## Background
Hospitals, data halls and pumping stations need their own power when the mains fails, often on sites with no plant room. They ask for a containerised diesel generator set: a walk-in, sound-insulated housing that comes by lorry, stands outdoors and only has to be connected.

## Goals
- Deliver at least 1,450 kVA standby at power factor 0.8, 400 V, three phases and neutral, 50 Hz.
- Take the load unattended within 20 s of a mains failure.
- Run for 5 h at 75% of that load on the fuel carried. Hold any leak on board, up to 110% of the fuel store.
- Stay below 85 dB(A) at 1 m from the housing.
- Leave 600 mm clear to walk on each side of the machinery and 900 mm in front of the controls. A person inside can always get out, even when the doors are locked.
- Let engine and generator be exchanged complete, without cutting the housing.
- Works cost: no more than 400,000 euro each.

## Constraints
- Volume: 40 a year.
- Transport: on a trailer deck of 13.6 m, at most 3.7 m wide and 3.4 m high, and at most 30 t dry.
- Lifting: four slings from a spreader frame, upright seen from the end and leaning 30° lengthwise. Each lifting point bears twice a quarter of the weight.
- Outdoors, -15 to 40 °C, with rain, snow of 1.5 kN/m² and gusts of 0.5 kN/m², also on an open door.
- Up to 24 single-core cables of 300 mm² rise from a pit under the unit. The site gives a 400 V auxiliary supply.

**Design reasoning**

## From the site's load to an engine
The site needs 1,450 kVA × 0.8 = 1,160 kW. I buy a twelve-cylinder engine of 1,460 kW at 1,500 rpm. The radiator fan takes about 45 kW (400 Nm × 112 rad/s) and the alternator loses about 58 kW; both are estimates to be tested. That leaves 1,357 kW, so I rate the set at 1,320 kW, 1,650 kVA and 2,380 A, which keeps a reserve for load steps.

- Torque: 1,460 kW / 157 rad/s = 9.3 kNm.
- Fuel at 75% of the site's load: 870 kW plus about 90 kW of losses, at 0.2 kg/kWh and 0.84 kg/L, is 229 L/h. Five hours need 1,145 L.
- Lifting: 25,750 kg dry gives 2 × 25,750 × 9.81 / 4 = 126 kN upward at each point, or 146 kN along a sling that leans 30°.

## Fitting it under 3.4 m
The set stands lengthwise. Air enters one end, passes alternator and engine, and leaves through the radiator at the other.

| Choice | Taken | Alternative | Why it loses |
|---|---|---|---|
| Air outlet | through the end | up through the roof | The radiator reaches 2,760 mm. Only 640 mm remain for splitters 1,540 mm long. |
| Silencer | under the roof | on the roof | Its 700 mm would push the roof down to 2,700 mm, but the air cleaners reach 2,825 mm. |
| Fuel | in the base | tank in the room | 1,500 L, 1 m high and across the room, takes 540 mm of length. The housing grows, or the space at the controls halves. |
| Alternator | one bearing, bolted to the flywheel housing | two bearings and a separate coupling | It adds a bearing, a coupling and an alignment job, against the cost aim. |

The housing is 3,000 mm high and 12,206 mm long over its louvres.

Oil and coolant are drained through ports in the wall. Fitted hoses would cross a walkway at ankle height, so the radiator has a drain valve that only its hose opens, the oil pump's outlet is capped, and the two hoses are supplied loose.

## Quiet air
Six splitters at each end, 260 mm thick and filled with mineral wool, leave 3.3 m² between their retaining angles. The estimated 28 m³/s passes at 8.5 m/s. Wool behind perforated sheet lines the room. Spring-return dampers shut both ends at rest, which keeps the room warm for starting; two 3 kW heaters warm the coolant.

## A housing that lifts as one girder
Each side has a channel 300 × 90 × 12. With the set's 11.1 t on its mounts and the rest spread evenly, a steady lift at the lugs' feet bends one channel with about 82 kNm. Alone it would see 82 kNm / 439 cm³ = 187 MPa, and would yield at twice the weight. So the ribbed walls are welded to the channels and to top rails 100 × 100 × 5. The rail then takes 2 × 82 kNm / 2.8 m = 59 kN, about 32 MPa.

The lugs lean 30° along the sling. Beside the 60 mm eye, 146,000 N / (2 × 50 × 30 mm²) = 49 MPa, in S355.

## Fuel under the floor
The tank holds about 1,500 L. Its suction ends 30 mm above the bottom, clear of water and sludge. With 5% air space about 1,250 L can be used. The basin round it holds 1,695 L, of which the tank's own steel takes about 50 L. The other 1,645 L are just under 110% of the brimful tank, and 115% of the 1,425 L carried with that air space.

The fill and dump pipes run outside the basin and below the fuel's level, where a single wall would leak onto the ground. So each is double-walled, 33.7 mm in 42.4 mm. The outer pipe is shut under the floor at the port and opens into the basin.

## Engine to rotor
Four spring-steel discs, 1.5 mm each, drive the rotor and let it align itself. Six M16 screws on the flywheel's 542.9 mm circle, at 80 kN each and friction 0.15, slip at 6 × 80 × 0.271 × 0.15 = 19.5 kNm, twice the steady torque; torsional vibration and a short circuit's torque are still to be worked out. The crankshaft locates the rotor, so the rear bearing's outer ring may slide 3 mm.

Ten spring mounts of 1,500 kg carry about 1,140 kg each with fluids (estimate). Each stands over a cross member.

## 2,380 A to the pit
Copper bars of 100 × 15 carry 1.6 A/mm². Braids take up movement between the alternator and the cabinet, where a 2,500 A breaker sits. The cable trunk through the tank is 284 × 484 mm inside and takes 24 cables in four rows at a pitch of 70 mm; one outer row opens up round the auxiliary supply's gland. Its gland plate is aluminium, because single cores would heat steel.

## Hot exhaust
Between its hangers the silencer grows 1,060 mm × 17×10⁻⁶ × 450 K = 8 mm. One hanger is fixed, the other slides on pins, and a bellows joins the engine.

## Forty a year
The volume and the cost aim favour stock sections and flat sheet over dedicated moulds.

| Pieces | Material | Process | What it asks of the shape |
|---|---|---|---|
| Base, posts, rails, bows | S235 | sawn, welded | straight lengths, square ends |
| Lugs and their plates | S355 | plasma- or laser-cut | flat outlines |
| Long walls | S235, 2 mm | roll-formed | one rib section |
| Tank, doors, skid rails | S235 | laser-cut, folded | open bends, corners welded |
| Louvre blades | aluminium 6063 | extruded | one section for both lengths |
| Splitters, linings | galvanised sheet | laser-cut; splitters folded | plain margins at splitter folds |
| Adaptor, end shield | ductile iron; cast iron | cast, machined | ribs, round flanges |
| Rotor shaft, coupling hub | C45 | turned, ground | stepped seats |
| Cores | electrical steel | stamped, stacked | one section throughout |
| Silencer, stack | stainless 304 | rolled, welded | plain cylinders |

Bought: engine, cooling pack, double-walled fuel pipes, spring mounts, batteries, breaker, controller, bearing, bellows, actuators, latches and hinges.

## Order of assembly
1. Weld the base with its tank and floor, then the frame, walls and roof; paint and line.
2. Build the alternator; join it to the engine, radiator and cabinet on the skid.
3. Hang the silencer without lagging. Roll the set in through the outlet end, 60 mm up on skates and without air cleaners.
4. Bolt down the mounts, join the exhaust, and fit cleaners, lagging, batteries and wiring.
5. Fit doors, dampers, splitters and louvres; fill and load-test.

## Check against the brief

| Target | Verdict |
|---|---|
| 1,450 kVA, 400 V, 50 Hz | Met by the engine: 1,357 kW for 1,160 kW. The alternator's winding and heating at 1,650 kVA are still to be worked out; load test to confirm |
| Load within 20 s | To be tested; the dampers need 10 s |
| 5 h at 75% | 5.5 h by calculation; consumption to be tested |
| Leak held, 110% | Met by calculation for the tank and its buried pipes: the basin takes 115% of the fuel carried, and the outer pipes lead into it what leaks from the fill and dump pipes. **Missed** for an overfill, which the vent drops beside the basin: the fill pipe needs an overfill valve. Fuel lost in the room isn't shown to stay on board; the floor's rim must be worked out |
| 85 dB(A) | To be tested |
| 600 mm each side | **Missed.** 671 mm beside the rails, but 429 mm at the skid's lifting plates, 451 mm at the radiator's bearers, about 450 mm of flat floor beside the fuel pipes' cover, 80 mm high, and about 250 mm beside the batteries' leads. The housing must widen by 180 mm a side: 609 mm at the plates, 3.68 m overall. The batteries must leave the walkway |
| 900 mm at the controls | **Missed in part.** About 1,040 mm on the floor with the damper open, but the silencer's lagging cuts the headroom to 1,770 mm on one side. The cabinet and the cable trunk under it must stand 600 mm nearer the inlet, clear of the silencer, in a housing of 12.81 m; the batteries can take the gap, once their leads are worked out |
| Way out when locked | Met for the lock: the inside lever still turns the latch. The push that opens the door against the fan's suction must be worked out |
| Exchange without cutting | Met: 27 mm under the damper's head plate and 26 mm under the bare silencer |
| 400,000 euro | Not costed, which must be done before release; stock sections, painted mild steel and the single-bearing alternator serve it |
| 13.6 × 3.7 × 3.4 m | Met: 12.21 × 3.32 × 3.06 m, rain cap shut; the larger housing, 12.81 × 3.68 m, still fits |
| 30 t | Met at the present size: 25.75 t; the larger housing is still to be summed up |
| Lifting | Lug eye 49 MPa; whole housing to be proof-lifted |
| Snow | Met at the present width: about 80 MPa, of the 235 MPa at which S235 yields, in the bows that carry the silencer; the longer bows are still to be worked out |
| Gusts | To be tested; an open door pulls its stay with 1.35 kN |
| -15 to 40 °C, rain | To be tested |
| 24 cables | Met in the trunk; the fit of their lugs on the bars is to be tested |

This layout has four weak spots; I accept only the last two. Batteries on the walkway keep their leads to about 3 m but cost width. The silencer leaves 1,770 mm of headroom over part of the space at the controls. The door opening interrupts the wall that works as a girder; at twice the weight the channel alone bends there with 68 kN × 0.93 m / 2 = 32 kNm, or 72 MPa. Exchanging the set means clearing one end's air path and taking off the batteries, the air cleaners and the silencer's lagging.

The model below still has the smaller housing, the controls under the silencer and the batteries on the walkway. All three hold up its release, as do the costing, the open leaks, the push that opens the doors, the alternator's and the coupling's sums, and new weight, lifting and snow sums for the larger housing.

design.py (build123d, millimetres) builds the pieces and their assembly, and ends with product, the parts list, where each made piece names the folder of its shop programs. Part 1 of 8:

FILE: design.py
"""Walk-in acoustic diesel generator set, 1,650 kVA, 400 V, 50 Hz.

x runs from the outlet end to the inlet end. Heights count from the base's underside; the whole stands on four blocks.
Hollow sections and channels are (width, height, wall).
"""
import math
from functools import cache

from build123d import *

LENGTH, WIDTH, HEIGHT = 12200, 3000, 3000
VOLTS, AMPS, HZ, FIELD_AMPS, EXCITER_AMPS = 400, 2380, 50, 100, 4
HALF = WIDTH / 2
SIDES = (-1, 1)
BLOCK, BLOCK_Y = 250, 1460
CLEAR = {4: 4.5, 4.8: 5.5, 5: 5.5, 6: 6.6, 8: 9, 10: 11, 12: 13.5, 16: 17.5, 20: 22, 24: 26}
SLOT_PLAY = 3  # by which a slotted hole is longer than wide
EDGE_BREAK = 0.5  # on cut edges that lie open to the hand
PILOT = {4.8: 3.8, 6.3: 5}
PAN = {4: (8, 3.1), 5: (9.5, 3.7), 6: (12, 4.6)}  # head, height
HEXAGON = {6: (10, 4, 5.2), 8: (13, 5.3, 6.8), 10: (16, 6.4, 8.4), 12: (18, 7.5, 10.8), 16: (24, 10, 14.8), 20: (30, 12.5, 18), 24: (36, 15, 21.5)}  # flats, head, nut
SPRING_WASHER = (39, 4)

# Base
BEAM_W, BEAM_H, BEAM_T = 90, 300, 12
INNER = HALF - BEAM_W
WEB_H = BEAM_H - 2 * BEAM_T
FLOOR, FLOOR_T = BEAM_H, 5
ROOM_X = (2600, 9600)
FLOOR_PLATE = (ROOM_X[1] - ROOM_X[0]) / 4
SILL = (150, 150, 6)
LOW_FLOOR = SILL[1]
END_FLOOR_PLATE = (ROOM_X[0] - SILL[0]) / 2
PACKER = (140, 70, 5)
CROSS = (100, 200, 6)
END_BEARER, END_BEARER_X = (60, 140, 7), (780, 1380, 1980)
MOUNT_X = (2930, 4970, 5990, 6330, 7010)  # their middle lies under the set's centre of gravity
CROSS_X = sorted([ROOM_X[0] + CROSS[0] / 2, *MOUNT_X, 3610, 4290, 5480, ROOM_X[1] - CROSS[0] / 2])
STIFFENER_T, STIFFENER_PITCH = 10, 300
LUG_PLATE, LUG_PLATE_T, LUG_PLATE_X = 700, 20, 2625
LUG_X, LUG_Z, LUG_LEAN, SLING_PULL = 2590, 22, 30, 126000
LUG_ROOT, LUG_T, LUG_R, LUG_EYE_AT, LUG_EYE = 310, 30, 80, 210, 60
EARTH_X, EARTH_Z, EARTH_BOSS = 205, 125, (30, 20)

# Fuel tank in the base, with its pipes
TANK_X, TANK_L, TANK_W, TANK_T = 7080, 2400, 2460, 4
TANK_BEARER, TANK_BEARER_X = (200, 15), (7200, 8300, 9350)
BUND_L, BUND_W, BUND_T = 2440, 2600, 3  # the leak basin takes 110% of the tank
TANK_FOOT, TANK_FOOT_Y = (60, 6), 1190
TANK_Z = TANK_BEARER[1] + BUND_T + TANK_FOOT[1]
TANK_H = FLOOR - FLOOR_T - TANK_Z
TANK_MID = TANK_X + TANK_L / 2
BAFFLE_X = (7720, 8600)
TRUNK, TRUNK_X = (300, 500, 8), 7960  # 24 single cores of 300 mm2 at a pitch of 70
TRUNK_GAP = 0.2  # where a sheet is welded round it
GLAND_PLATE, GLAND_SCREWS = (400, 600, 5), (350, 550)
PIPE_D, PIPE_JACKET, PIPE_WALL, PIPE_BEND, PIPE_Z = 33.7, 42.4, 2.6, 85, 72
FUEL_D, FUEL_WALL, FUEL_BEND, FUEL_Z = 22, 2, 50, 360
FUEL_X, FUEL_Y, FUEL_END, FUEL_STAND_X = 8000, (860, 920), (-3200, 0, 0), (4950, 6500)
FUEL_STAND_T, FUEL_STAND_W, TAIL_L = 15, 110, 15
SUCTION_GAP = 30  # the engine draws from above the water and sludge
PIPE_COVER, PIPE_COVER_X = (125, 80, 3), (4880, 8060)
VALVE_L, VALVE_BORE, VALVE_PLUG, VALVE_TURN = 80, 12, 28, 90
VENT_X, VENT_Y, VENT_Z = 9200, (1100, 1330), 1200
GAUGE_AT, LEAK_AT = (9050, 1100), (9050, 1263)
HATCH_AT, HATCH_D, HATCH_FLANGE = (9100, -900), 324, 400
WELD_ROOM = 25
FILL_Y, OVERFLOW_Y, PIPE_REACH = -1130, -1030, 20

# Fluid ports: G1 sockets in a recess
PORT_X, PORT_Z, PORT_TRAY, PORT_TRAY_T, PORT_PITCH = 4390, 385, (410, 145, 45), 3, 90
PORTS_X = [PORT_X + (k - 1.5) * PORT_PITCH for k in range(4)]
SOCKET_D, SOCKET_L, SOCKET_THREAD, G1, G1_PITCH = 45, 52, 26, 33.25, 2.309
SOCKET_Y, SOCKET_BORE, ELBOW_R = -1475, 28, 38
DROP_Y = SOCKET_Y + SOCKET_L + ELBOW_R

# Frame, walls and roof
ROOF_T, ROOF_EDGE, ROOF_SHEETS = 3, 4, 8
ROOF_SHEET = (LENGTH - 2 * ROOF_EDGE) / ROOF_SHEETS
EAVE = HEIGHT - ROOF_T
POST = (160, 160, 6)
HEADER = (120, 120, 5)
RAIL = (100, 100, 5)
CEILING = EAVE - RAIL[1]
WALL_H = CEILING - FLOOR
MID_POST, MID_POST_X = (160, 80, 5), (2620, 9404)
SPLICE, SPLICE_X = (300, 96, 2), 2800
CORNER_CAP = (126, 96, 2)
BOW, BOW_PITCH = (50, 100, 3), 540
BOW_X = [680 + k * BOW_PITCH for k in range(21)]
BOW_HOLES = (-1000, 0, 1000)
WALL_T, WALL_INSET = 2, 8
RIB_PITCH, RIB_MOUTH, RIB_DEPTH, RIB_R, RIBS = 169, 84, 28, 8, 6
SHEET = RIBS * RIB_PITCH
WALL_RUNS = ((160, 2), (2700, 4), (8310, 1), (9484, 2))  # start, sheets
RUN_X = [start + count * SHEET / 2 for start, count in WALL_RUNS]
SHEET_X = [start + (k + 0.5) * SHEET for start, count in WALL_RUNS for k in range(count)]
SHORT_SHEET = MID_POST_X[0] - MID_POST[0] / 2 - POST[0] - 2 * SHEET
PORT_SHEET_X, LAMP_SHEET_X = SHEET_X[3], SHEET_X[4]
GIRT, GIRT_Z = (50, 50, 2), (500, 1685, 2870)
WOOL_T, DUCT_WOOL_H = 40, 2560
WOOL_Z = [(low + high) / 2 for low, high in zip(GIRT_Z, GIRT_Z[1:])]
GIRT_INSET = WALL_INSET + RIB_DEPTH + WALL_T
LINING_T, LINING_INSET, LINING_SCREWS = 0.8, GIRT_INSET + GIRT[0], 800
PERFORATED = "perforated sheet Rv 3-5 to DIN 24041, 33 percent open"  # the stock of linings, ceiling and splitters
COVER_STRIP, COVER_STRIP_X = (120, 1.5), SHEET_X[3:6]
CEILING_BAYS = [x + BOW_PITCH / 2 for x in BOW_X[4:16]]
CEILING_W, CEILING_GAP, CEILING_SCREWS = 2780, 14, (BOW_PITCH - 30, 1100)
LAMP, LAMP_Z, LAMP_CLIPS = (1270, 100, 95), 2500, 800
LAMP_CATCH, LAMP_CATCH_PITCH, LAMP_SEAM = (20, 36, 3), 350, 42
LAMP_BACKING, GROMMET_HOLE = (850, 4, 150), 20
TRUNKING, TRUNKING_X = (75, (-1030, 850), 50), BOW_X[8]
CONDUIT_X, CONDUIT_Y, CONDUIT_AT = (BOW_X[9], BOW_X[13]), (-1320, 850), (25, -16)
CABLE_TRAY, CABLE_TRAY_X, CABLE_TRAY_Y = (75, 15, 1), (3300, 9300), BOW_HOLES[2]
CABLE_TRAY_SCREWS = BOW_X[6:16:3]

# Louvres: welded aluminium under the paint
OPENING_Y, OPENING_Z = HALF - POST[1], (LOW_FLOOR, EAVE - HEADER[1])
OPENING_H = OPENING_Z[1] - OPENING_Z[0]
LOUVRE_T, LOUVRE_R, LOUVRE_DEPTH, LOUVRE_LAP = 3, 4, 125, 40
LOUVRE_BEND = LOUVRE_R + LOUVRE_T
LOUVRE_BOLT_X, LOUVRE_BOLT_Z = 22, [355 + 775 * k for k in range(4)]
MULLION, MULLION_X = (50, 60, LOUVRE_T), 15
BLADE_T, BLADE_R, BLADE_RUN, BLADE_LIPS, BLADE_PITCH = 2, 0.8, 85, (20, 15), 107
BLADE_HOOK = 6  # stops the rain that is blown up the blade
BLADE_X, BLADE_Z, BLADES = 35, 168, 25
BLADE_L = 2 * (OPENING_Y - LOUVRE_T)
SIDE_POST, SIDE_LOUVRE_X, SIDE_POST_PITCH = (80, 80, 4), 11776, 448
SIDE_FRAME_W, SIDE_CHEEK, SIDE_BLADE_L, SIDE_WINDOW_Z = 510, 100, 350, (400, 2790)
SIDE_BLADE_Z, SIDE_BLADES = 410, 22
SIDE_BOLT_Z = [620 + 655 * k for k in range(4)]

# Doors; along the wall from the door's middle, and inward from the wall's face
DOOR_X, DOOR_W, DOOR_Z = 7630, 930, (320, 2315)
SURROUND_W, SURROUND_T = 1360, 3
FILLER_W = DOOR_X - SURROUND_W / 2 - SHEET_X[5] - SHEET / 2
JAMB, THRESHOLD_W = (100, 100, 4), 80
REVEAL = SURROUND_T + JAMB[1]
DOOR_GAP, DOOR_STOP, SEAL_SQUEEZE = 6, 25, 2.5
LEAF_INSET, LEAF_D, LEAF_T, LEAF_BACK_T = 50, 44, 2, 1.5
LEAF_W, LEAF_H = DOOR_W - 2 * DOOR_GAP, DOOR_Z[1] - DOOR_Z[0] - 2 * DOOR_GAP
LEAF_Z, LEAF_BACK = sum(DOOR_Z) / 2, LEAF_INSET + LEAF_D + LEAF_BACK_T
HINGE_AT, HINGE_Z, HINGE_BOLTS, HINGE_SCREWS = (-443, 12), (580, 2070), (130, 200, 270), 130
HINGE_SCREW_Y, HINGE_BACKING = 28, (200, 10, 80)
LATCH_X, LATCH_Z, LATCH_TURN = 390, 1325, 80
KEEPER_T, KEEPER_W, KEEPER_RAMP, KEEPER_TIP, TONGUE_T = 3, 45, (25, 60), 0.5, 8
TONGUE_Y = REVEAL + SURROUND_T + KEEPER_T
RELEASE_CRANK = 40
PULL_X, PULL_Z = 28, (1275, 1375, 1425, 1475)
DOOR_SWING = 90
STAY_PIVOT, STAY_PIN, STAY_Z, LEAF_LUG, FRAME_LUG_T = (-93, 137), (7, 152), 2270, (600, 12), 20
LEAF_RAIL, LEAF_RAIL_Z = (LEAF_D - LEAF_T, 30, 3), STAY_Z - 15
ALARM_Z, ALARM_SCREW = 2595, 45

# Attenuators and dampers
SPLITTER_L, SPLITTER_W, SPLITTER_H = 1540, 260, 2720
SPLITTER_T, SPLITTER_R, SPLITTER_FLANGE = 1, 4, 50
SPLITTER_X = ((BOW_X[0] + BOW_X[3]) / 2, (BOW_X[17] + BOW_X[20]) / 2)
SPLITTER_Y = [470 * (k - 2.5) for k in range(6)]
ANGLE, ANGLE_GAUGE, ANGLE_HOLE = (75, 75, 5), 40, 7  # ISO 273 coarse for M6; the splitters' tapping screws take the same
SPLITTER_SCREW = 55
DAMPER_X, DAMPER_H, DAMPER_HALF, DAMPER_DEPTH, DAMPER_T = (2560, 9500), 2570, 1230, 200, 3
DAMPER_FLANGE, DAMPER_SILL, DAMPER_PITCH, DAMPER_BLADES = 100, 45, 310, 8
DAMPER_BLADE_T, DAMPER_BLADE_R = 1.5, 10
DAMPER_Z = [DAMPER_SILL + (k + 0.5) * DAMPER_PITCH for k in range(DAMPER_BLADES)]
DAMPER_SCREW_Y, DAMPER_SCREW_Z = 1310, (585, 1985)
DAMPER_SHAFT, DAMPER_BUSH, DRIVEN_BLADE, DAMPER_TURN = 20, 26, 3, 90
CLOSURE_Y, CLOSURE_T, HEAD_CLOSURE_H = (1270, HALF - MID_POST[1]), 5, 150
CRANK_R, CRANK_T, CRANK_Y = 60, 12, 1237
DAMPER_SHAFT_Y, DAMPER_SHOULDER, DAMPER_JOURNAL = (-CRANK_Y - CRANK_T, CRANK_Y + 70), DAMPER_HALF - 13, DAMPER_SHAFT - 0.1
LINK = (30, 8)
ACTUATOR_EARS = 130
ACCESS_Y, ACCESS_H, ACCESS_LAP, ACCESS_T = (1280, 1400), 460, (10, 32), 3
CANVAS_EYE, CLOSURE_EYE = (1030, 2830), (1375, 1615)
CLOSURE_TIE_Y, CLOSURE_TIES = 1285, (2200, 1900)  # adhesive tie bases for the actuator's cable

# Skid
SKID_X, SKID_Z, SKID_HALF = (3700, 8250), (435, 830), 620
SKID_FLANGE, SKID_T = 120, 10
SKID_HOLES, SKID_HOLES_AT, SKID_BOSS, SKID_BOSS_AT = (75, 75), (5110, 605), (50, 50), (6045, 490)
SKID_CROSS, SKID_CROSS_TOP = (100, 200, 8), 740
BEARER, BEARER_X, BEARER_Y = (80, 160, 8), (2750, 4360), 880
BEARER_TOP = SKID_Z[0] + BEARER[1]
LIFT_PLATE_T, LIFT_PLATE_X = 20, (BEARER_X[1], 7300)
MOUNT_Y = 695
MOUNT_AT = [(x, side * (MOUNT_Y if x > SKID_X[0] else 922)) for x in MOUNT_X for side in SIDES]
MOUNT_PAD, MOUNT_BOLTS = (300, 200, 20), 240
PEDESTAL, PEDESTAL_X, PEDESTAL_TOP = (200, 120, 8), (4245, 5750), (1045, 930)
PEDESTAL_Y = (SKID_HALF + PEDESTAL[1] / 2, SKID_HALF - PEDESTAL[1] / 2)
PEDESTAL_CAP, PEDESTAL_BOLTS = (220, 136, 25), (-70, -10)
FOOT_PAD = (800, 170, 25)
DRIP_X, DRIP_Z, DRIP_H, DRIP_T, DRIP_TIES = (4360, 5640), 460, 50, 3, (-200, 200)
BULKHEAD_T, BULKHEAD_Z, BULKHEAD_EYE = 8, (520, 905), (-485, 845)
PUMP_RISE = 140
SKATE_LIFT = 60  # the set rolls in on skates under its rails, without its air cleaners and before the silencer is lagged

# Engine; x from the flywheel housing's face, y and z from the crankshaft
FACE_X, AXIS_Z = 5775, 1215
HOUSING_D, HOUSING_BORE, HOUSING_CIRCLE, HOUSING_L = 883, 787.4, 850.9, 175  # SAE 00 housing
DISC_D, DISC_CIRCLE, DISC_DEPTH = 571.5, 542.9, 15.7  # SAE 18 flywheel
BLOCK_FRONT, GEAR_FRONT, CASE_HALF, CASE_RIB, SUMP_JOINT = -1720, -1900, 330, 14, -250
BANK_ANGLE, BANK_W, DECK, HEAD_H, COVER_H, CYLINDER_PITCH = 30, 300, 660, 140, 120, 255
CYLINDER_X = [-1580 + CYLINDER_PITCH * k for k in range(6)]
CASE_RIB_X = [x + CYLINDER_PITCH / 2 for x in CYLINDER_X[:-1]]
ENGINE_FOOT_T = 30
BARRING_AT, BARRING_D, PICKUP_AT = (-48, 82), 66, (-60, 69)  # x, and degrees from the top
JOURNAL = 160
CHARGE_AT, CLEANER_AT, TURBO_AT = (400, 975), (520, 1335), (500, 1245)
COLLECTOR_X, COLLECTOR_D = 470, 230
CLEANER_X, COOLER_AT, SUMP_HALF = -250, (580, 425), 290
STARTER_X, HEATER_X, ANCILLARY_Z = -240, -1280, (-380, -550)
FUEL_FILTER_AT, CHARGER_AT = (-1200, CASE_HALF + CASE_RIB, 0), (BLOCK_FRONT, 515, 110)
WATER_PUMP_AT, BREATHER_AT = (-480, -35), (-1230, -635, 235)
OIL_FILTER_X, OIL_FILTER_Y, OIL_FILTER_Z = (-475, -760, -905), 400, -115
LOOM_RAIL = (570, 570)
COOLANT_X, COOLANT_Y, COOLANT_Z, THERMOSTAT_AT = -2130, 630, 310, (-1810, 580, 855)
PULLEY_X, PULLEY_W, CRANK_PULLEY, FAN_PULLEY, BELT_T = -2125, 110, 300, 420, 8

# Turbocharger guard, in the engine's coordinates
GUARD_T, GUARD_HALF, GUARD_X, GUARD_Z = 2, 735, (-175, 805), (1025, 1465)
GUARD_CHIN = (575, 1253)
GUARD_NOTCH, GUARD_BORDER = (245, 520), 40
GUARD_SLOT, GUARD_GRID = (30, 9), (33, 12)  # square-ended slots
GUARD_CROSS, GUARD_POST_Z = (325, 1235), (1200, 1340)
RISER_GUARD_Y, RISER_GUARD_H, RISER_GUARD_LEG = (90, 452), 245, 132
RISER_GUARD_X, RISER_SCREWS = GUARD_NOTCH[0] + 2 * GUARD_T, ((20, -50), (20, -150))
GUARD_BOLTS_X, GUARD_BOLT_Y, GUARD_SEAT = (310, 380), 190, 50
GUARD_CLEAT, GUARD_CLEAT_X, GUARD_CLEAT_PITCH, GUARD_GAUGE, GUARD_PAD = (30, 30, 4), 190, 660, 18, (110, 40, 6)

# Radiator; x from the back of the plenum, z from its feet
RADIATOR_X, RADIATOR_D, RADIATOR_HALF, RADIATOR_H = 3300, 450, 950, 2105
RADIATOR_FEET, RADIATOR_FOOT_Y = (-500, 60, 180), 922
FAN_Z, FAN_D = 1650, 1500
JOCKEY_D, JOCKEY_AT, TENSIONER_Y, BELT_GUARD_HALF = 125, (143, 182), 200, 330  # on the belt's slack side, from the crankshaft
CANVAS_X, CANVAS_T, CANVAS_ANGLE, CANVAS_GAUGE = 3200, 1, (40, 40, 4), 26
CANVAS_HALF, CANVAS_TOP = HALF - LINING_INSET - 2, CEILING - 2
RADIATOR_FLANGE_X = CANVAS_X - CANVAS_T - CANVAS_ANGLE[2] - RADIATOR_X
FILLER_AT = (110, 780, RADIATOR_H - 110)  # in the room, over the far walkway
CANVAS_STILE_Z, CANVAS_RAIL_Y = (450, 1215, 1980, 2745), (-1100, 0, 1100)
CANVAS_INNER = [*((side * 985, z) for side in SIDES for z in (750, 1650, 2550)), *((y, 2735) for y in (-600, 0, 600))]

# Alternator
ADAPTOR_L, RING_T = 240, 25
RING_EAR_AT, RING_EAR_R, RING_EYE = 475, 50, 45
SHELL_EARTHS, BOSS_SEAT = ((900, -40), (1330, -100)), 400  # x and degrees from the top: the star point's boss, and that of the bond to the base
SHELL_D, SHELL_T, SHELL_BORE, SHELL_END = 810, 12, 790, 1455
REGISTER, SPIGOT_L, SPIGOT_PLAY = (794, 8), 6, 0.1
ADAPTOR_BORE, ADAPTOR_FLANGE = 756, 35
LEAD_WINDOW = ((1275, 1415), 260)
CORE_X, CORE_L, CORE_D, CORE_BORE, AIR_GAP = 455, 800, 760, 500, 4
SLOTS, SLOT = 60, (52, 13)
OVERHANG, OVERHANG_D = 160, (516, 670)
LANDING_BAR, LANDING_R = (25, 40), 374.5
POLE_W, SHOE_W, COIL_R, COIL_BUILD = 170, 270, (135, 195), 48
COIL_CHAMFER, COIL_VEE = 14, (POLE_W / 2 + COIL_BUILD) * math.sqrt(2)  # the sides of two neighbouring coils meet at this radius
WEDGE_L, WEDGE_HALF, WEDGE_BOLTS, WEDGE_BOLT_L, WEDGE_TAP = 720, (12, 42), (-250, 0, 250), 126, 38
COIL_SUPPORT, SUPPORT_PLAY, CAGE_PLATE_PLAY = (120, 20), 0.2, 1.5  # the core carries the supports; the cage plates stand clear of them
CAGE_BAR, CAGE_R, CAGE_ANGLES, CAGE_PLATE_T, CAGE_PLATE_BORE = 14, 234, (-20, 0, 20), 5, 190
DISC_T, DISCS = 1.5, 4
HUB_X, HUB_D, HUB_L, HUB_BORE, HUB_CIRCLE = DISCS * DISC_T - DISC_DEPTH, 320, 220, 150, 260
HUB_FLANGE, HUB_BOSS, CLAMP_RING = 110, 230, (200, 12)
SHAFT_D, SHAFT_PILOT, SHAFT_END, LEAD_IN = 160, 100, 1665, 1
LEAD_BORE, LEAD_BORE_L, LEAD_EXIT, LEAD_EXIT_X = 32, 330, 40, 1360
BEARING, BEARING_X = (100, 215, 47), 1450  # 6320, shielded and greased for life
BEARING_FLOAT, BEARING_PLAY = 3, 0.03  # the crankshaft locates the rotor, so the outer ring slides
BALL_D, BALL_CIRCLE, BEARING_SPLIT = 36, 157.5, 136.8
KEY_L, KEYS = 200, {HUB_BORE: (36, 20, 12, 8.4), SHAFT_D: (40, 22, 13, 9.4)}  # DIN 6885: width, height, depth in the shaft and in the hub
SHRINK, HUB_SHRINK = 0.05, 0.1
SHAFT_FAN_D, SHAFT_FAN_BORE, SHAFT_FAN_T, FAN_CIRCLE = 740, HUB_BOSS, 12, 280
EXCITER_X, EXCITER_L, EXCITER_D, EXCITER_BORE, EXCITER_CIRCLE, EXCITER_BOSS = 1545, 70, 470, 302, 435, 50
EXCITER_BOSS_CIRCLE = 448
EXCITER_COIL = (70, 32, 26)  # the pole's width; height and build
ARMATURE_D, ARMATURE_BORE, ARMATURE_SLOTS, ARMATURE_SLOT = 300, 90, 24, (25, 12)
CARRIER_X, CARRIER_D, CARRIER_BORE, CARRIER_T, CARRIER_HUB, CARRIER_CIRCLE = EXCITER_X + EXCITER_L, 270, 80, 15, 150, 122
DIODE_R, DIODE_H, DIODE_PITCH, RECTIFIER_RING = 88, 30, 23, (14, 3)
COWL_D, COWL_L, COWL_T, COWL_FLANGE_T = 800, 250, 2, 3
FOOT_X, FOOT_Y, FOOT_T, FOOT_DROP = (475, 1225), (395, 520), 20, 450
FOOT_SLOPE, FOOT_BEND, FOOT_STUD = 35, 40, 90
FOOT_BOLT_X, FOOT_BOLT_Y = (563, 1137), 455
GUSSET_X, GUSSET_T = (485, 850, 1215), 15
SCREEN_X, SCREEN_T, SCREEN_SCREW_X, SCREEN_SLOT, SCREEN_PITCH = (4, 226), 1.5, 13, (8, 42), 11
BOX_X, BOX_HALF, BOX_Z, BOX_SEAM, BOX_T = (715, 1428), 390, (115, 790), 465, 2
BOX_SCREW_Z = (215, 435, 495, 740)
BOX_GROMMET, BOX_GROMMET_Z = 16, (535, 728)
BOX_END_T, BOX_GLAND = 3, (-280, 345)
TIE_RAIL, TIE_RAIL_AT = (20, 5), (-160, 460)
BRIDGE, BRIDGE_X, BRIDGE_Z, BRIDGE_H = (24, 6), (-200, 0, 200), (127, 160, 193), 4
BOX_LOUVRE, BOX_LOUVRE_GRID, BOX_LOUVRE_FIELD = (45, 10, 5), (65, 17), ((-300, 300), (300, 431))
BOX_VENT, BOX_VENT_PITCH, BOX_VENTS, BOX_VENT_Z = (45, 6), 71, 8, 763
BOARD, BOARD_HOLES, BOARD_Z, STANDOFF, STANDOFF_D = (180, 110, 3.2), (166, 96), 620, 16, 7.1

# Busbars and switchgear cabinet
BAR_W, BAR_T, BAR_Z = 100, 15, 1850
BUSBAR_L, BRAID_T, BRAID_BOW, BRAID_END = 350, 22, 25, 30
FUSE_HOLDER, FUSE_Z = (22, 62), 20
BAR_Y = (-225, -75, 75, 225)
RISER_X = 1295
LAP_BOLT_L = 51
COMB, COMB_HOLES, BAR_WINDOW = (700, 200, 10), (660, 160), (560, 140)
COMB_SLOT, COMB_EYE, COMB_EYE_Z = (BAR_T + 0.4, BAR_W + 8, 4), 14, -58
CABINET_X, CABINET_D, CABINET_W, CABINET_H, CABINET_T = 7600, 650, 800, 1280, 2
CABINET_FLOOR_T, CABINET_BOLTS, SHELF_T, CAM_T = 5, (550, 660), 3, 3
BONDING_AT, FLOOR_EARTHS, SUPPLY_AT = (150, 345), ((8065, 780), (7485, 775)), (110, -120)
CABLE_ENTRY, ENTRY_PLATE, ENTRY_SCREWS = (400, 560), (440, 630, 5), (340, 600)
DUCT = (630, 170)
CABLE_COVER, CABLE_COVER_AT, CABLE_COVER_LAP = (390, 520), (220, 360), 30
BARRIER_X, BARRIER_GAP = 520, 3
BREAKER_X, BREAKER_Z, BREAKER, BREAKER_BOLTS = 230, 820, (350, 620, 400), (220, 560)
LAP_X, OUTGOING_Z, LUG_PADS = BREAKER_X - 60, (340, 990), (0, 180)
TRANSFORMER_X = (1500, 1600, 1500)
COMB_Z = 650
GEAR_PLATE_X, GEAR_PLATE_Z, DIN_Z, DIN_L = 450, (CABINET_FLOOR_T, BREAKER_Z - SHELF_T), (300, 580), 700  # from floor to shelf, it shuts the bars off
ROW_Y, GOVERNOR_Y = (-270, 180, 90, 270, -180, 0), -90
LOOM_STRIP, LOOM_STRIP_Z, LOOM_EYE = (600, 40), 730, 28
MODULE, TERMINAL, TWELVE = (85, 68, 45, 44), (47.7, 42, 33.4, 31.5), "1 2 3 4 5 6 7 8 9 10 11 12"
RAIL_DEVICES = {  # (width, height, depth, nose, shoulder), upper and lower terminals; a stroke parts two tiers
    "Battery charger": ((85, 125, 128, 110, 115), "P1 P2 P3 M1 M2 M3", "L N PE"),
    "Supply isolator": ((71.2, *MODULE), "2 4 6 8", "1 3 5 7"),
    "Heater breaker": ((53.4, *MODULE), "1 3 5", "2 4 6"),
    "Auxiliary breaker": ((17.8, *MODULE), "1", "2"),
    "Heater contactor": ((45, 85, 97, 51, 67.9), "2 4 6/A1 A2", "1 3 5"),
    "Stop relay": ((22.5, 100, 115, 80, 95), "A1 13 23/S11 S21", "A2 14 24/S12 S22"),
    "Interface relay": ((6.2, 90, 76, 60, 50), "11/14", "A1/A2"),
    "Speed governor": ((71.2, *MODULE), "C D S", "A B E F T"),
    "Terminal row": ((86.8, *TERMINAL), f"{TWELVE} 13 14", f"{TWELVE} 13 14"),
    "Earth terminals": ((74.4, *TERMINAL), TWELVE, TWELVE),
}
WIRE_DUCT, WIRE_DUCT_Z, DUCT_GAP_Y = (720, 60, 80), (160, 455), -50
LOOM_BAR, LOOM_POST_Y, LOOM_POST_L, DOOR_BAR_AT, DOOR_EARTH_Y = (20, 5), 335, 260, (10, 1180), 130
SUPPLY_GLAND, SUPPLY_D = 25, 12.6
GLAND_AT = [(-360, 1440), (-360, 1500), (360, 1440), (360, 1560), (-360, 1560), (360, 1500)]
LOOM_D, GLAND_HOLE = 31, 40.3  # gland hole M40
CABINET_DOOR_Z, CABINET_DOOR_D = (10, 1250), 20
CONTROLLER_CASE, CONTROLLER_Z, STOP_AT, LOCK_AT = (196.6, 140.6), 1000, (-250, 800), (-345, 630)
CABINET_HINGE_Z = (200, 1060)

# Exhaust
EXHAUST_Y, EXHAUST_Z = 400, AXIS_Z + TURBO_AT[1]
EXHAUST_D, EXHAUST_T = 356, 3  # DN 350: 55 m/s and 3.4 kPa at full load
FLANGE_D, FLANGE_CIRCLE, FLANGE_T, FLANGE_BOLTS = 424, 395, 15, 12
BELLOWS_X, BELLOWS_FOLD, JACKET_T, BAND = (6660, 6940), 14, 25, (80, 2)
SILENCER_X, SILENCER_D, INLET_L = (7060, 8800), 700, 400
SILENCER_BAFFLE_X, CORE_SLOT, CORE_SLOTS, WOOL_PLAY = (7550, 8200), (60, 10), (8, 24), 2
HANGER_X, HANGER_T, HANGER_LUG_T, HANGER_SPAN, HANGER_BOLT_Z = (BOW_X[12], BOW_X[14]), 10, 12, 700, 2820
HANGER_FLOAT, HANGER_PIN = (20, 0), (16, 40)  # the hot shell grows 8 toward the engine, and the front hanger slides on its pins
HANGER_SLOT_SPAN = HANGER_SPAN - 2  # its slots move apart as it warms
SADDLE_X = [x + HANGER_LUG_T / 2 + gap for x, gap in zip(HANGER_X, HANGER_FLOAT)]
STACK_X, STACK_D, STACK_Z = CEILING_BAYS[10], 356, (2700, 3040)
SLEEVE_D, UPSTAND = 420, 25
DRAIN_D, DRAIN_DROP = 27, 327

# Batteries
BATTERY, BATTERY_Y = (254, 175, 185), -912
POST_D, POST_H, POST_TAPER = (19.5, 17.9), 17, 9  # battery posts + and -
CLAMP_MOUTH = (0, 50, 18)
BATTERY_X = [4590 + 268 * k for k in range(4)]
BATTERY_MID = sum(BATTERY_X) / len(BATTERY_X)
TRAY_X, TRAY_Y, TRAY_Z, TRAY_T = (4420, 5560), (-1058, -808), 400, 3
TRAY_BOLTS = 180
CELL_D, CELL_PITCH, BATTERY_LID, BATTERY_LEDGE = 90, (82, 85), 15, 20
HOLD_DOWN_W, HOLD_DOWN_REACH, HOLD_DOWN_GAUGE, HOLD_DOWN_PITCH = 32, 15, 12, 400
ISOLATOR_AT, ISOLATOR_D, ISOLATOR_L, ISOLATOR_STUDS = (4760, 690), 100, 70, 52  # in the far skid rail
RELAY_BOX, RELAY_BOX_X, RELAY_BOX_GAUGE, RELAY_BOX_EARS = (200, 90, 80), 5260, 70, 224  # on that rail


X, Y, Z = Vector(1, 0, 0), Vector(0, 1, 0), Vector(0, 0, 1)
UP = (Align.CENTER, Align.CENTER, Align.MIN)
CUT = Mode.SUBTRACT


# ---------------------------------------------------------------- features


def block(xs, ys, zs, mode=Mode.ADD):
    """A box between two bounds on each axis; one number is a size about zero."""
    spans = [s if isinstance(s, tuple) else (-s / 2, s / 2) for s in (xs, ys, zs)]
    with Locations(tuple(sum(s) / 2 for s in spans)):
        Box(*(abs(b - a) for a, b in spans), mode=mode)


def rods(points, way, d, length, mode=Mode.ADD):
    """A cylinder from each point along way."""
    with Locations(*(Plane(p, z_dir=way).location for p in points)):
        Cylinder(d / 2, length, align=UP, mode=mode)


def holes(points, way, d, depth):
    rods(points, way, d, depth, CUT)


def slotted_holes(points, way, along, d, depth):
    """Holes that are drawn out along one way, for screws that stand far from the round hole which locates the piece."""
    with BuildSketch(*(Plane(p, along, way) for p in points)) as sketch:
        SlotCenterToCenter(SLOT_PLAY, d)
    extrude(sketch.sketch, amount=depth, dir=way, mode=CUT)


def break_edges(part, way):
    """Chamfers the straight cut edges of the sheet's outermost face on that side, but for those that run into a bend."""
    face, at_bends = part.faces().sort_by(Axis((0, 0, 0), way))[-1], part.faces().filter_by(GeomType.CYLINDER).vertices()
    chamfer([edge for edge in face.edges() if not edge.vertices() & at_bends], EDGE_BREAK)


def prism(outline, plane, amount, mode=Mode.ADD, both=False):
    """Extrudes a sketch, or a list of corners, along the plane's normal."""
    with BuildSketch(plane) as sketch:
        add(Face(Wire.make_polygon(outline)) if isinstance(outline, list) else outline)
    extrude(sketch.sketch, amount=amount, dir=plane.z_dir, both=both, mode=mode)


def turned(outline, at=(0, 0), mode=Mode.ADD):
    """Revolves (x, radius) corners about a line along x through at = (y, z)."""
    with BuildSketch(Plane((0, *at))) as sketch:
        add(Face(Wire.make_polygon(outline)))
    revolve(sketch.sketch, Axis((0, *at), X), mode=mode)


def pipe(points, d, bend, wall=0):
    """A round rod, or a tube, through the points, with bends of one radius."""
    with BuildLine() as path:
        FilletPolyline(*points, radius=bend)
    with BuildSketch(Plane(points[0], z_dir=Vector(points[1]) - Vector(points[0]))) as section:
        Circle(d / 2)
        if wall:
            Circle(d / 2 - wall, mode=CUT)
    sweep(section.sketch, path.wire())


def flexible(points, d):
    """A hose through the points, each bend as wide as its two straights allow."""
    legs = [Vector(b) - Vector(a) for a, b in zip(points, points[1:])]
    pipe(points, d, [math.floor(0.48 * min(a.length, b.length) / math.tan(math.radians(a.get_angle(b) / 2))) for a, b in zip(legs, legs[1:])])


def hexagons(points, way, flats, height):
    """A bolt's head, or a union nut, from each point along way."""
    with BuildSketch(*(Plane(p, z_dir=way) for p in points)) as sketch:
        RegularPolygon(flats / 2, 6, major_radius=False)
    add([Solid.extrude(face, way.normalized() * height) for face in sketch.sketch.faces()])


def blended(outline, r):
    """A polygon with all its corners rounded."""
    with BuildSketch() as sketch:
        add(Face(Wire.make_polygon(outline)))
        fillet(sketch.vertices(), r)
    return sketch.sketch


def on_circle(d, count, start=0.0):
    return [(d / 2 * math.cos(a), d / 2 * math.sin(a)) for a in (math.radians(start + 360 * k / count) for k in range(count))]


def corners(w, h):
    return [(u * w / 2, v * h / 2) for u in SIDES for v in SIDES]


def folded(points, t, r=None):
    """The section of a folded sheet: one face runs through the points, the metal lies to its left, r is the inside radius, or a list of them."""
    radii, points = r if isinstance(r, list) else [r or t] * len(points), [Vector(p) for p in points]
    ways = [(b - a).normalized() for a, b in zip(points, points[1:])]
    lefts = [Z.cross(w) for w in ways]
    edges = [Edge.make_line(points[k], points[k] + lefts[k] * t) for k in (0, -1)]
    for depth in (0, t):
        here = points[0] + lefts[0] * depth
        for corner, a, b, m, n, radius in zip(points[1:], ways, ways[1:], lefts, lefts[1:], radii):
            reach = radius + t if a.cross(b).Z > 0 else -radius
            centre = corner + (m + n) * (reach / (1 + m.dot(n)))
            start, middle, end = (centre + v.normalized() * (depth - reach) for v in (m, m + n, n))
            edges += [Edge.make_line(here, start), Edge.make_three_point_arc(start, middle, end)]
            here = end
        edges.append(Edge.make_line(here, points[-1] + lefts[-1] * depth))
    return Face(Wire(edges))


def trough(w, h, t, r=None):
    """A folded U on y = 0, to its outside sizes."""
    return folded([(-w / 2, h), (-w / 2, 0), (w / 2, 0), (w / 2, h)], t, r)


def tray(l, w, h, t):
    """A sheet on z = 0 with four edges folded up and the corners relieved."""
    with BuildPart() as part:
        prism(trough(l, h, t), Plane.XZ, w / 2 - 2 * t, both=True)
        prism(trough(w, h, t), Plane.YZ, l / 2 - 2 * t, both=True)
    return part.part


def hollow_section(w, h, wall):
    with BuildSketch() as sketch:
        RectangleRounded(w, h, 2 * wall)
        RectangleRounded(w - 2 * wall, h - 2 * wall, wall, mode=CUT)
    return sketch.sketch


def channel_section(w, h, wall):
    return [(0, 0), (w, 0), (w, wall), (wall, wall), (wall, h - wall), (w, h - wall), (w, h), (0, h)]


def angle_section(w, h, wall):
    return [(0, 0), (w, 0), (w, wall), (wall, wall), (wall, h), (0, h)]


def rounded(w, h, r, at=(0, 0)):
    with BuildSketch() as sketch:
        with Locations(at):
            RectangleRounded(w, h, r)
    return sketch.sketch


def slots(us, vs, size, pitch, stagger=True, keep=lambda u, v: True):
    """Rows of slots that fill the field us by vs."""
    rows, columns = (int((b - a - s) // p) + 1 for (a, b), s, p in zip((vs, us), size[::-1], pitch[::-1]))
    found = []
    for row in range(rows):
        count, v = columns - (stagger and row % 2), sum(vs) / 2 + (row - (rows - 1) / 2) * pitch[1]
        found += [(sum(us) / 2 + (k - (count - 1) / 2) * pitch[0], v) for k in range(count)]
    return [Face.make_rect(*size, Plane((u, v, 0))) for u, v in found if keep(u, v)]


def pierce(faces, plane, depth):
    """Punches the faces through whatever lies within depth of the plane."""
    add([Solid.extrude(plane.offset(-depth) * face, plane.z_dir * 2 * depth) for face in faces], mode=CUT)


def plate(xs, ys, zs, points=(), way=Z, d=0):
    """A flat piece, with holes of one size through it."""
    with BuildPart() as part:
        block(xs, ys, zs)
        if points:
            holes([Vector(p) - way * 100 for p in points], way, d, 200)
    return part.part


def member(section, plane, length, both=False):
    """A sawn length of a section."""
    with BuildPart() as part:
        prism(section, plane, length / 2 if both else length, both=both)
    return part.part


def ring(d, bore, length, way=X, points=(), hole=0):
    """A disc, ring or tube from the origin along way, with holes through it."""
    with BuildPart() as part:
        rods([(0, 0, 0)], way, d, length)
        if bore:
            holes([(0, 0, 0)], way, bore, length)
        if points:
            holes(points, way, hole, length)
    return part.part


# ---------------------------------------------------------------- standard fasteners


@cache
def make_hex_bolt(d, length):
    flats, head, _ = HEXAGON[d]
    with BuildPart() as part:
        with BuildSketch():
            RegularPolygon(flats / 2, 6, major_radius=False)
        extrude(amount=head)
        rods([(0, 0, 0)], -Z, d, length)
    return part.part


@cache
def make_washered_bolt(length):
    """M16 with a captive spring washer, which is drawn pressed flat; the length counts from under it."""
    with BuildPart() as part:
        rods([(0, 0, 0)], Z, *SPRING_WASHER)
        with Locations((0, 0, SPRING_WASHER[1])):
            add(make_hex_bolt(16, length + SPRING_WASHER[1]))
    return part.part


@cache
def make_nut(d):
    flats, _, height = HEXAGON[d]
    with BuildPart() as part:
        with BuildSketch():
            RegularPolygon(flats / 2, 6, major_radius=False)
            Circle(d / 2, mode=CUT)
        extrude(amount=height)
    return part.part


@cache
def make_lock_nut(d):
    flats, _, height = HEXAGON[d]
    with BuildPart() as part:
        add(make_nut(d))
        with Locations((0, 0, height)):
            Cone(0.47 * flats, 0.4 * flats, 0.3 * d, align=UP)
        holes([(0, 0, height)], Z, d, d)
    return part.part


@cache
def make_washer(bore, d, t):
    return ring(d, bore, t, Z)


@cache
def make_tapping_screw(d, length):
    with BuildPart() as part:
        add(make_round_head_screw(d, length - 0.8 * d, 1.9 * d, 0.83 * d))
        with Locations((0, 0, -length)):
            Cone(0.1 * d, d / 2, 0.8 * d, align=UP)
    return part.part


@cache
def make_pan_screw(d, length):
    return make_round_head_screw(d, length, *PAN[d])


@cache
def make_round_head_screw(d, length, head, height):
    with BuildPart() as part:
        rods([(0, 0, 0)], Z, head, height)
        chamfer(part.edges().group_by(Axis.Z)[-1], 0.4 * height)
        rods([(0, 0, 0)], -Z, d, length)
    return part.part


# ---------------------------------------------------------------- base


@cache
def make_support_block():
    with BuildPart() as part:
        block(BLOCK, BLOCK, (0, BLOCK))
        fillet(part.edges(), 10)
    return part.part


@cache
def make_long_base_beam():
    return member(channel_section(BEAM_W, BEAM_H, BEAM_T), Plane.YZ, ROOM_X[1])


@cache
def make_short_base_beam():
    return member(channel_section(BEAM_W, BEAM_H, BEAM_T), Plane.YZ, ROOM_X[0])  # spliced behind a lug plate


@cache
def make_beam_end_plate():
    return plate(STIFFENER_T, (0, BEAM_W - BEAM_T), (0, WEB_H))


@cache
def make_lug_stiffener():
    return plate(STIFFENER_T, (0, BEAM_W - BEAM_T - LUG_PLATE_T), (0, WEB_H))


@cache
def make_lug_plate():
    with BuildPart() as part:
        block(LUG_PLATE, (0, LUG_PLATE_T), (0, WEB_H))
        break_edges(part, -Y)
    return part.part


def lifting_lug_blank():
    eye = Vector(LUG_EYE_AT, LUG_R)

    def tangent(foot, side):
        to_foot = Vector(foot) - eye
        return eye + to_foot.normalized().rotate(Axis.Z, side * math.degrees(math.acos(LUG_R / to_foot.length))) * LUG_R

    with BuildPart() as part:
        with BuildSketch():
            with BuildLine():
                low, high = tangent((0, 15), -1), tangent((LUG_ROOT, 0), 1)
                Polyline(low, (0, 15), (0, 0), (LUG_ROOT, 0), high)
                ThreePointArc(high, eye + Y * LUG_R, low)
            make_face()
            with Locations(eye):
                Circle(LUG_EYE / 2, mode=CUT)
        extrude(amount=LUG_T / 2, both=True)
    return part.part


@cache
def make_lifting_lug():
    with BuildPart() as part:
        add(lifting_lug_blank())
        chamfer(part.edges().filter_by(Plane.XY), EDGE_BREAK)
    return part.part


@cache
def make_earth_boss():
    return ring(EARTH_BOSS[0], 12, EARTH_BOSS[1], Z)


@cache
def make_end_sill():
    return member(hollow_section(*SILL), Plane.XZ, 2 * INNER, both=True)


@cache
def make_corner_packer():
    return member(hollow_section(*PACKER), Plane.XY, FLOOR - LOW_FLOOR)


@cache
def make_cross_member():
    return member(hollow_section(*CROSS), Plane.XZ, 2 * INNER, both=True)


@cache
def make_end_bearer():
    return member(channel_section(*END_BEARER), Plane.XZ, 2 * INNER, both=True)


def end_floor(rails):
    """The attenuator's floor, from the sill inward, with pilot holes for the splitter angles at these distances from the end."""
    return plate((0, 2 * END_FLOOR_PLATE), 2 * INNER, (0, FLOOR_T), [(x - SILL[0], y, 0) for x in rails for y in BOW_HOLES], Z, 6)


@cache
def make_outlet_floor():
    return end_floor((BOW_X[0], BOW_X[3]))


@cache
def make_inlet_floor():
    return end_floor((LENGTH - BOW_X[17], LENGTH - BOW_X[20]))


def floor_x(k):
    return ROOM_X[0] + (k + 0.5) * FLOOR_PLATE


@cache
def make_floor_plate():
    return plate(FLOOR_PLATE, 2 * INNER, (0, FLOOR_T))  # tread plate drawn smooth


@cache
def make_port_floor_plate():
    with BuildPart() as part:
        add(make_floor_plate())
        holes([(x - floor_x(1), DROP_Y, 0) for x in PORTS_X[2:]], Z, PIPE_D + 0.3, FLOOR_T)
        holes([(x - floor_x(1), y, 0) for x, y in tray_bolts()], Z, 8, FLOOR_T)
    return part.part


@cache
def make_trunk_floor_plate():
    with BuildPart() as part:
        add(make_floor_plate())
        prism(trunk_opening(floor_x(2), WELD_ROOM), Plane.XY, FLOOR_T, CUT)  # it clears the trunk's weld; its rim is seal-welded to the tank's lid
    return part.part


def tank_fittings():
    """(x, y, diameter) of what is welded into the tank's lid."""
    return [*((FUEL_X, y, FUEL_D) for y in FUEL_Y), (VENT_X, VENT_Y[0], PIPE_D), (*GAUGE_AT, SOCKET_D), (*HATCH_AT, HATCH_D)]


def tank_openings(x0, depth, gap):
    """The holes that the tank's lid and the floor over it share, seen from x0."""
    for x, y, d in tank_fittings():
        holes([(x - x0, y, 0)], Z, d + 2 * gap, depth)
    prism(trunk_opening(x0, max(gap, TRUNK_GAP)), Plane.XY, depth, CUT)


def trunk_opening(x0, gap=TRUNK_GAP):
    return rounded(TRUNK[0] + 2 * gap, TRUNK[1] + 2 * gap, 2 * TRUNK[2], (TRUNK_X - x0, 0))


@cache
def make_tank_floor_plate():
    with BuildPart() as part:
        add(make_floor_plate())
        tank_openings(floor_x(3), FLOOR_T, WELD_ROOM)  # the torch reaches the lid through them; their rims are seal-welded to it
        holes([(LEAK_AT[0] - floor_x(3), LEAK_AT[1], 0)], Z, SOCKET_D + 0.3, FLOOR_T)
        holes([(VENT_X - floor_x(3), VENT_Y[1], 0)], Z, PIPE_D + 0.3, FLOOR_T)
    return part.part


def mount_seats(xs):
    return plate((-MOUNT_PAD[0] / 2, xs[-1] - xs[0] + MOUNT_PAD[0] / 2), MOUNT_PAD[1], (0, MOUNT_PAD[2]), [(x - xs[0] + side * MOUNT_BOLTS / 2, 0, 0) for x in xs for side in SIDES], Z, 16)


@cache
def make_mount_pad():
    return mount_seats(MOUNT_X[:1])


@cache
def make_long_mount_pad():
    return mount_seats(MOUNT_X[2:])


# ---------------------------------------------------------------- fuel tank and ports


@cache
def make_tank_bearer():
    return plate(TANK_BEARER[0], 2 * INNER, (0, TANK_BEARER[1]))


@cache
def make_leak_basin():
    with BuildPart() as part:
        add(tray(BUND_L, BUND_W, FLOOR - FLOOR_T - TANK_BEARER[1] - 2, BUND_T))  # its corners are welded shut
        prism(trunk_opening(TANK_MID), Plane.XY, BUND_T, CUT)
        holes([(-BUND_L / 2, y, PIPE_Z - TANK_BEARER[1]) for y in (FILL_Y, OVERFLOW_Y)], X, PIPE_JACKET + 0.3, BUND_T)
    return part.part


@cache
def make_tank_foot():
    return plate(TANK_L, TANK_FOOT[0], (0, TANK_FOOT[1]))


@cache
def make_tank_trough():
    with BuildPart() as part:
        prism(trough(TANK_W, TANK_H - TANK_T, TANK_T), Plane.YZ, TANK_L / 2, both=True)
        prism(trunk_opening(TANK_MID), Plane.XY, TANK_T, CUT)
    return part.part


def tank_wall():
    with BuildPart() as part:
        block((0, TANK_T), TANK_W - 2 * TANK_T, (0, TANK_H - 2 * TANK_T))
        fillet(part.edges().filter_by(Axis.X).group_by(Axis.Z)[0], TANK_T)
    return part.part


@cache
def make_tank_end():
    return tank_wall()


@cache
def make_tank_front():
    with BuildPart() as part:
        add(tank_wall())
        holes([(0, y, PIPE_Z - TANK_Z - TANK_T) for y in (FILL_Y, OVERFLOW_Y)], X, PIPE_D + 0.3, TANK_T)
    return part.part


@cache
def make_tank_baffle():
    with BuildPart() as part:
        add(tank_wall())
        holes([(0, y, z) for y in (-900, -300, 300, 900) for z in (0, TANK_H - 2 * TANK_T)], X, 120, TANK_T)
    return part.part


@cache
def make_tank_lid():
    with BuildPart() as part:
        block(TANK_L, TANK_W, (0, TANK_T))
        tank_openings(TANK_MID, TANK_T, 0.15)
    return part.part

@cache
def make_tank_hatch():
    with BuildPart() as part:
        add(ring(HATCH_D, HATCH_D - 2 * TANK_T, 45, Z))
        for z, d, t in ((45, HATCH_FLANGE, 10), (55, HATCH_FLANGE - 4, 3), (58, HATCH_FLANGE, 6)):  # flange, gasket and lid
            rods([(0, 0, z)], Z, d, t)
        holes([(0, 0, 0)], Z, HATCH_D - 2 * TANK_T, 58)
        hexagons([(*p, 64) for p in on_circle((HATCH_D + HATCH_FLANGE) / 2, 12)], Z, *HEXAGON[10][:2])
    return part.part


@cache
def make_cable_trunk():
    with BuildPart() as part:
        prism(hollow_section(*TRUNK), Plane.XY, FLOOR + UPSTAND - TANK_BEARER[1])
        chamfer(part.edges().filter_by(Plane.XY), EDGE_BREAK)  # the site's cables are drawn over its ends
    return part.part


@cache
def make_trunk_flange():
    with BuildPart() as part:
        block(*GLAND_PLATE[:2], (0, FLOOR_T))
        prism(trunk_opening(TRUNK_X), Plane.XY, FLOOR_T, CUT)
        holes(corners(*GLAND_SCREWS), Z, 8, FLOOR_T)
    return part.part


@cache
def make_gland_plate():
    with BuildPart() as part:
        add(plate(*GLAND_PLATE[:2], (0, GLAND_PLATE[2]), corners(*GLAND_SCREWS), Z, CLEAR[8]))  # drilled on site; the flexible load cables slide in its grommets and are clamped at the cabinet
        holes([SUPPLY_AT], Z, SUPPLY_GLAND + 0.3, GLAND_PLATE[2])  # gland hole M25
    return part.part


def port_route(x, y):
    """From the floor at a port, under the cross members, into the tank at y."""
    drop, across = PIPE_Z - FLOOR, y - DROP_Y
    return [(0, 0, 0), (0, 0, drop), (300, across, drop), (TANK_X + PIPE_REACH - x, across, drop)]


FILL_ROUTE, DUMP_ROUTE = port_route(PORTS_X[3], FILL_Y), port_route(PORTS_X[2], OVERFLOW_Y)
FUEL_ROUTE = [(0, 0, TANK_Z + TANK_T + SUCTION_GAP - FUEL_Z), (0, 0, 0), FUEL_END]
VENT_ROUTE = [(0, y - VENT_Y[0], z - FLOOR) for y, z in ((VENT_Y[0], FLOOR - FLOOR_T - TANK_T), (VENT_Y[0], VENT_Z), (VENT_Y[1], VENT_Z), (VENT_Y[1], LOW_FLOOR))]


def bent_pipe(route, d, bend, wall):
    with BuildPart() as part:
        pipe(route, d, bend, wall)
    return part.part


def jacketed_pipe(route):
    """A double-walled pipe; the outer wall is shut under the floor and opens into the leak basin."""
    x, y, z = route[-1]
    with BuildPart() as part:
        pipe(route, PIPE_D, PIPE_BEND, PIPE_WALL)
        pipe([(0, 0, -FLOOR_T), *route[1:-1], (x - TANK_X - PIPE_REACH + TANK_MID - BUND_L / 2 + BUND_T, y, z)], PIPE_JACKET, PIPE_BEND, PIPE_WALL)
        with Locations((0, 0, -2 * FLOOR_T)):
            add(ring(PIPE_JACKET - PIPE_WALL, PIPE_D - PIPE_WALL, FLOOR_T, Z))
    return part.part


@cache
def make_fill_pipe():
    return jacketed_pipe(FILL_ROUTE)


@cache
def make_dump_pipe():
    return jacketed_pipe(DUMP_ROUTE)


@cache
def make_fuel_pipe():
    return bent_pipe(FUEL_ROUTE, FUEL_D, FUEL_BEND, FUEL_WALL)


@cache
def make_fuel_pipe_stand():
    top = PIPE_COVER[1] - PIPE_COVER[2]
    with BuildPart() as part:
        add(plate((0, FUEL_STAND_T), FUEL_STAND_W, (0, FUEL_Z - FLOOR), [(0, y - sum(FUEL_Y) / 2, FUEL_Z - FLOOR) for y in FUEL_Y], X, FUEL_D + 0.1))
        block((0, FUEL_STAND_T), 20, (0, top))
        holes([(FUEL_STAND_T / 2, 0, top)], -Z, 6, 16)
    return part.part


@cache
def make_pipe_cover():
    """A tread over the fuel pipes; it stands on the floor with both legs."""
    (start, end), (w, h, t) = PIPE_COVER_X, PIPE_COVER
    with BuildPart() as part:
        prism([(y - w / 2, z) for z, y in channel_section(h, w, t)], Plane.YZ, end - start)
        holes([(x + FUEL_STAND_T / 2 - start, 0, 0) for x in FUEL_STAND_X], Z, 7, PIPE_COVER[2])
    return part.part


@cache
def make_hose_union():
    with BuildPart() as part:
        with BuildSketch():
            RegularPolygon(18, 6, major_radius=False)
            Circle(5, mode=CUT)
        extrude(amount=TAIL_L)
    return part.part


@cache
def make_fuel_valve_body():
    end, bore = VALVE_L / 2, VALVE_BORE / 2
    with BuildPart() as part:
        turned([(-end, bore), (-end, 18), (-24, 18), (-18, 23), (18, 23), (24, 18), (end, 18), (end, bore)])
        rods([(0, 0, -22)], Z, VALVE_PLUG + 10, 52)
        holes([(-end, 0, 0)], X, VALVE_BORE, VALVE_L)
        holes([(0, 0, -14)], Z, VALVE_PLUG + 0.1, 28.1)
        holes([(0, 0, 0)], Z, 12.1, 30)
    return part.part


@cache
def make_fuel_valve_lever():
    with BuildPart() as part:
        rods([(0, 0, -14)], Z, VALVE_PLUG, 28)
        rods([(0, 0, 0)], Z, 12, 42)
        prism(rounded(125, 22, 10, (50, 0)), Plane.XY.offset(34), 4)
        holes([(-VALVE_PLUG, 0, 0)], X, VALVE_BORE, 2 * VALVE_PLUG)
    return part.part


@cache
def make_vent_pipe():
    return bent_pipe(VENT_ROUTE, PIPE_D, PIPE_BEND, PIPE_WALL)


@cache
def make_port_bend(leg=PORT_Z - FLOOR - ELBOW_R):
    with BuildPart() as part:
        if leg:
            with Locations((0, ELBOW_R, 0)):
                add(ring(PIPE_D, PIPE_D - 2 * PIPE_WALL, leg, Z))
        with BuildSketch(Plane.XZ):
            with Locations((0, leg + ELBOW_R)):
                Circle(PIPE_D / 2)
                Circle(PIPE_D / 2 - PIPE_WALL, mode=CUT)
        revolve(axis=Axis((0, 0, leg), -X), revolution_arc=90)
    return part.part


@cache
def make_port_socket():
    with BuildPart() as part:
        rods([(0, 0, 0)], -Z, SOCKET_D, SOCKET_L)
        holes([(0, 0, 0)], -Z, SOCKET_BORE, SOCKET_L)
        holes([(0, 0, 0)], -Z, G1, SOCKET_THREAD)  # G1
    return part.part


@cache
def make_port_plug():
    with BuildPart() as part:
        with BuildSketch():
            RegularPolygon(20.5, 6, major_radius=False)
        extrude(amount=12)
        rods([(0, 0, 0)], -Z, G1, 16)
    return part.part


@cache
def make_level_gauge():
    with BuildPart() as part:
        add(make_port_plug())
        rods([(0, 0, 12)], Z, 64, 30)
        rods([(0, 0, 0)], -Z, 10, 310)
        rods([(0, 0, -250)], -Z, 26, 50)
    return part.part
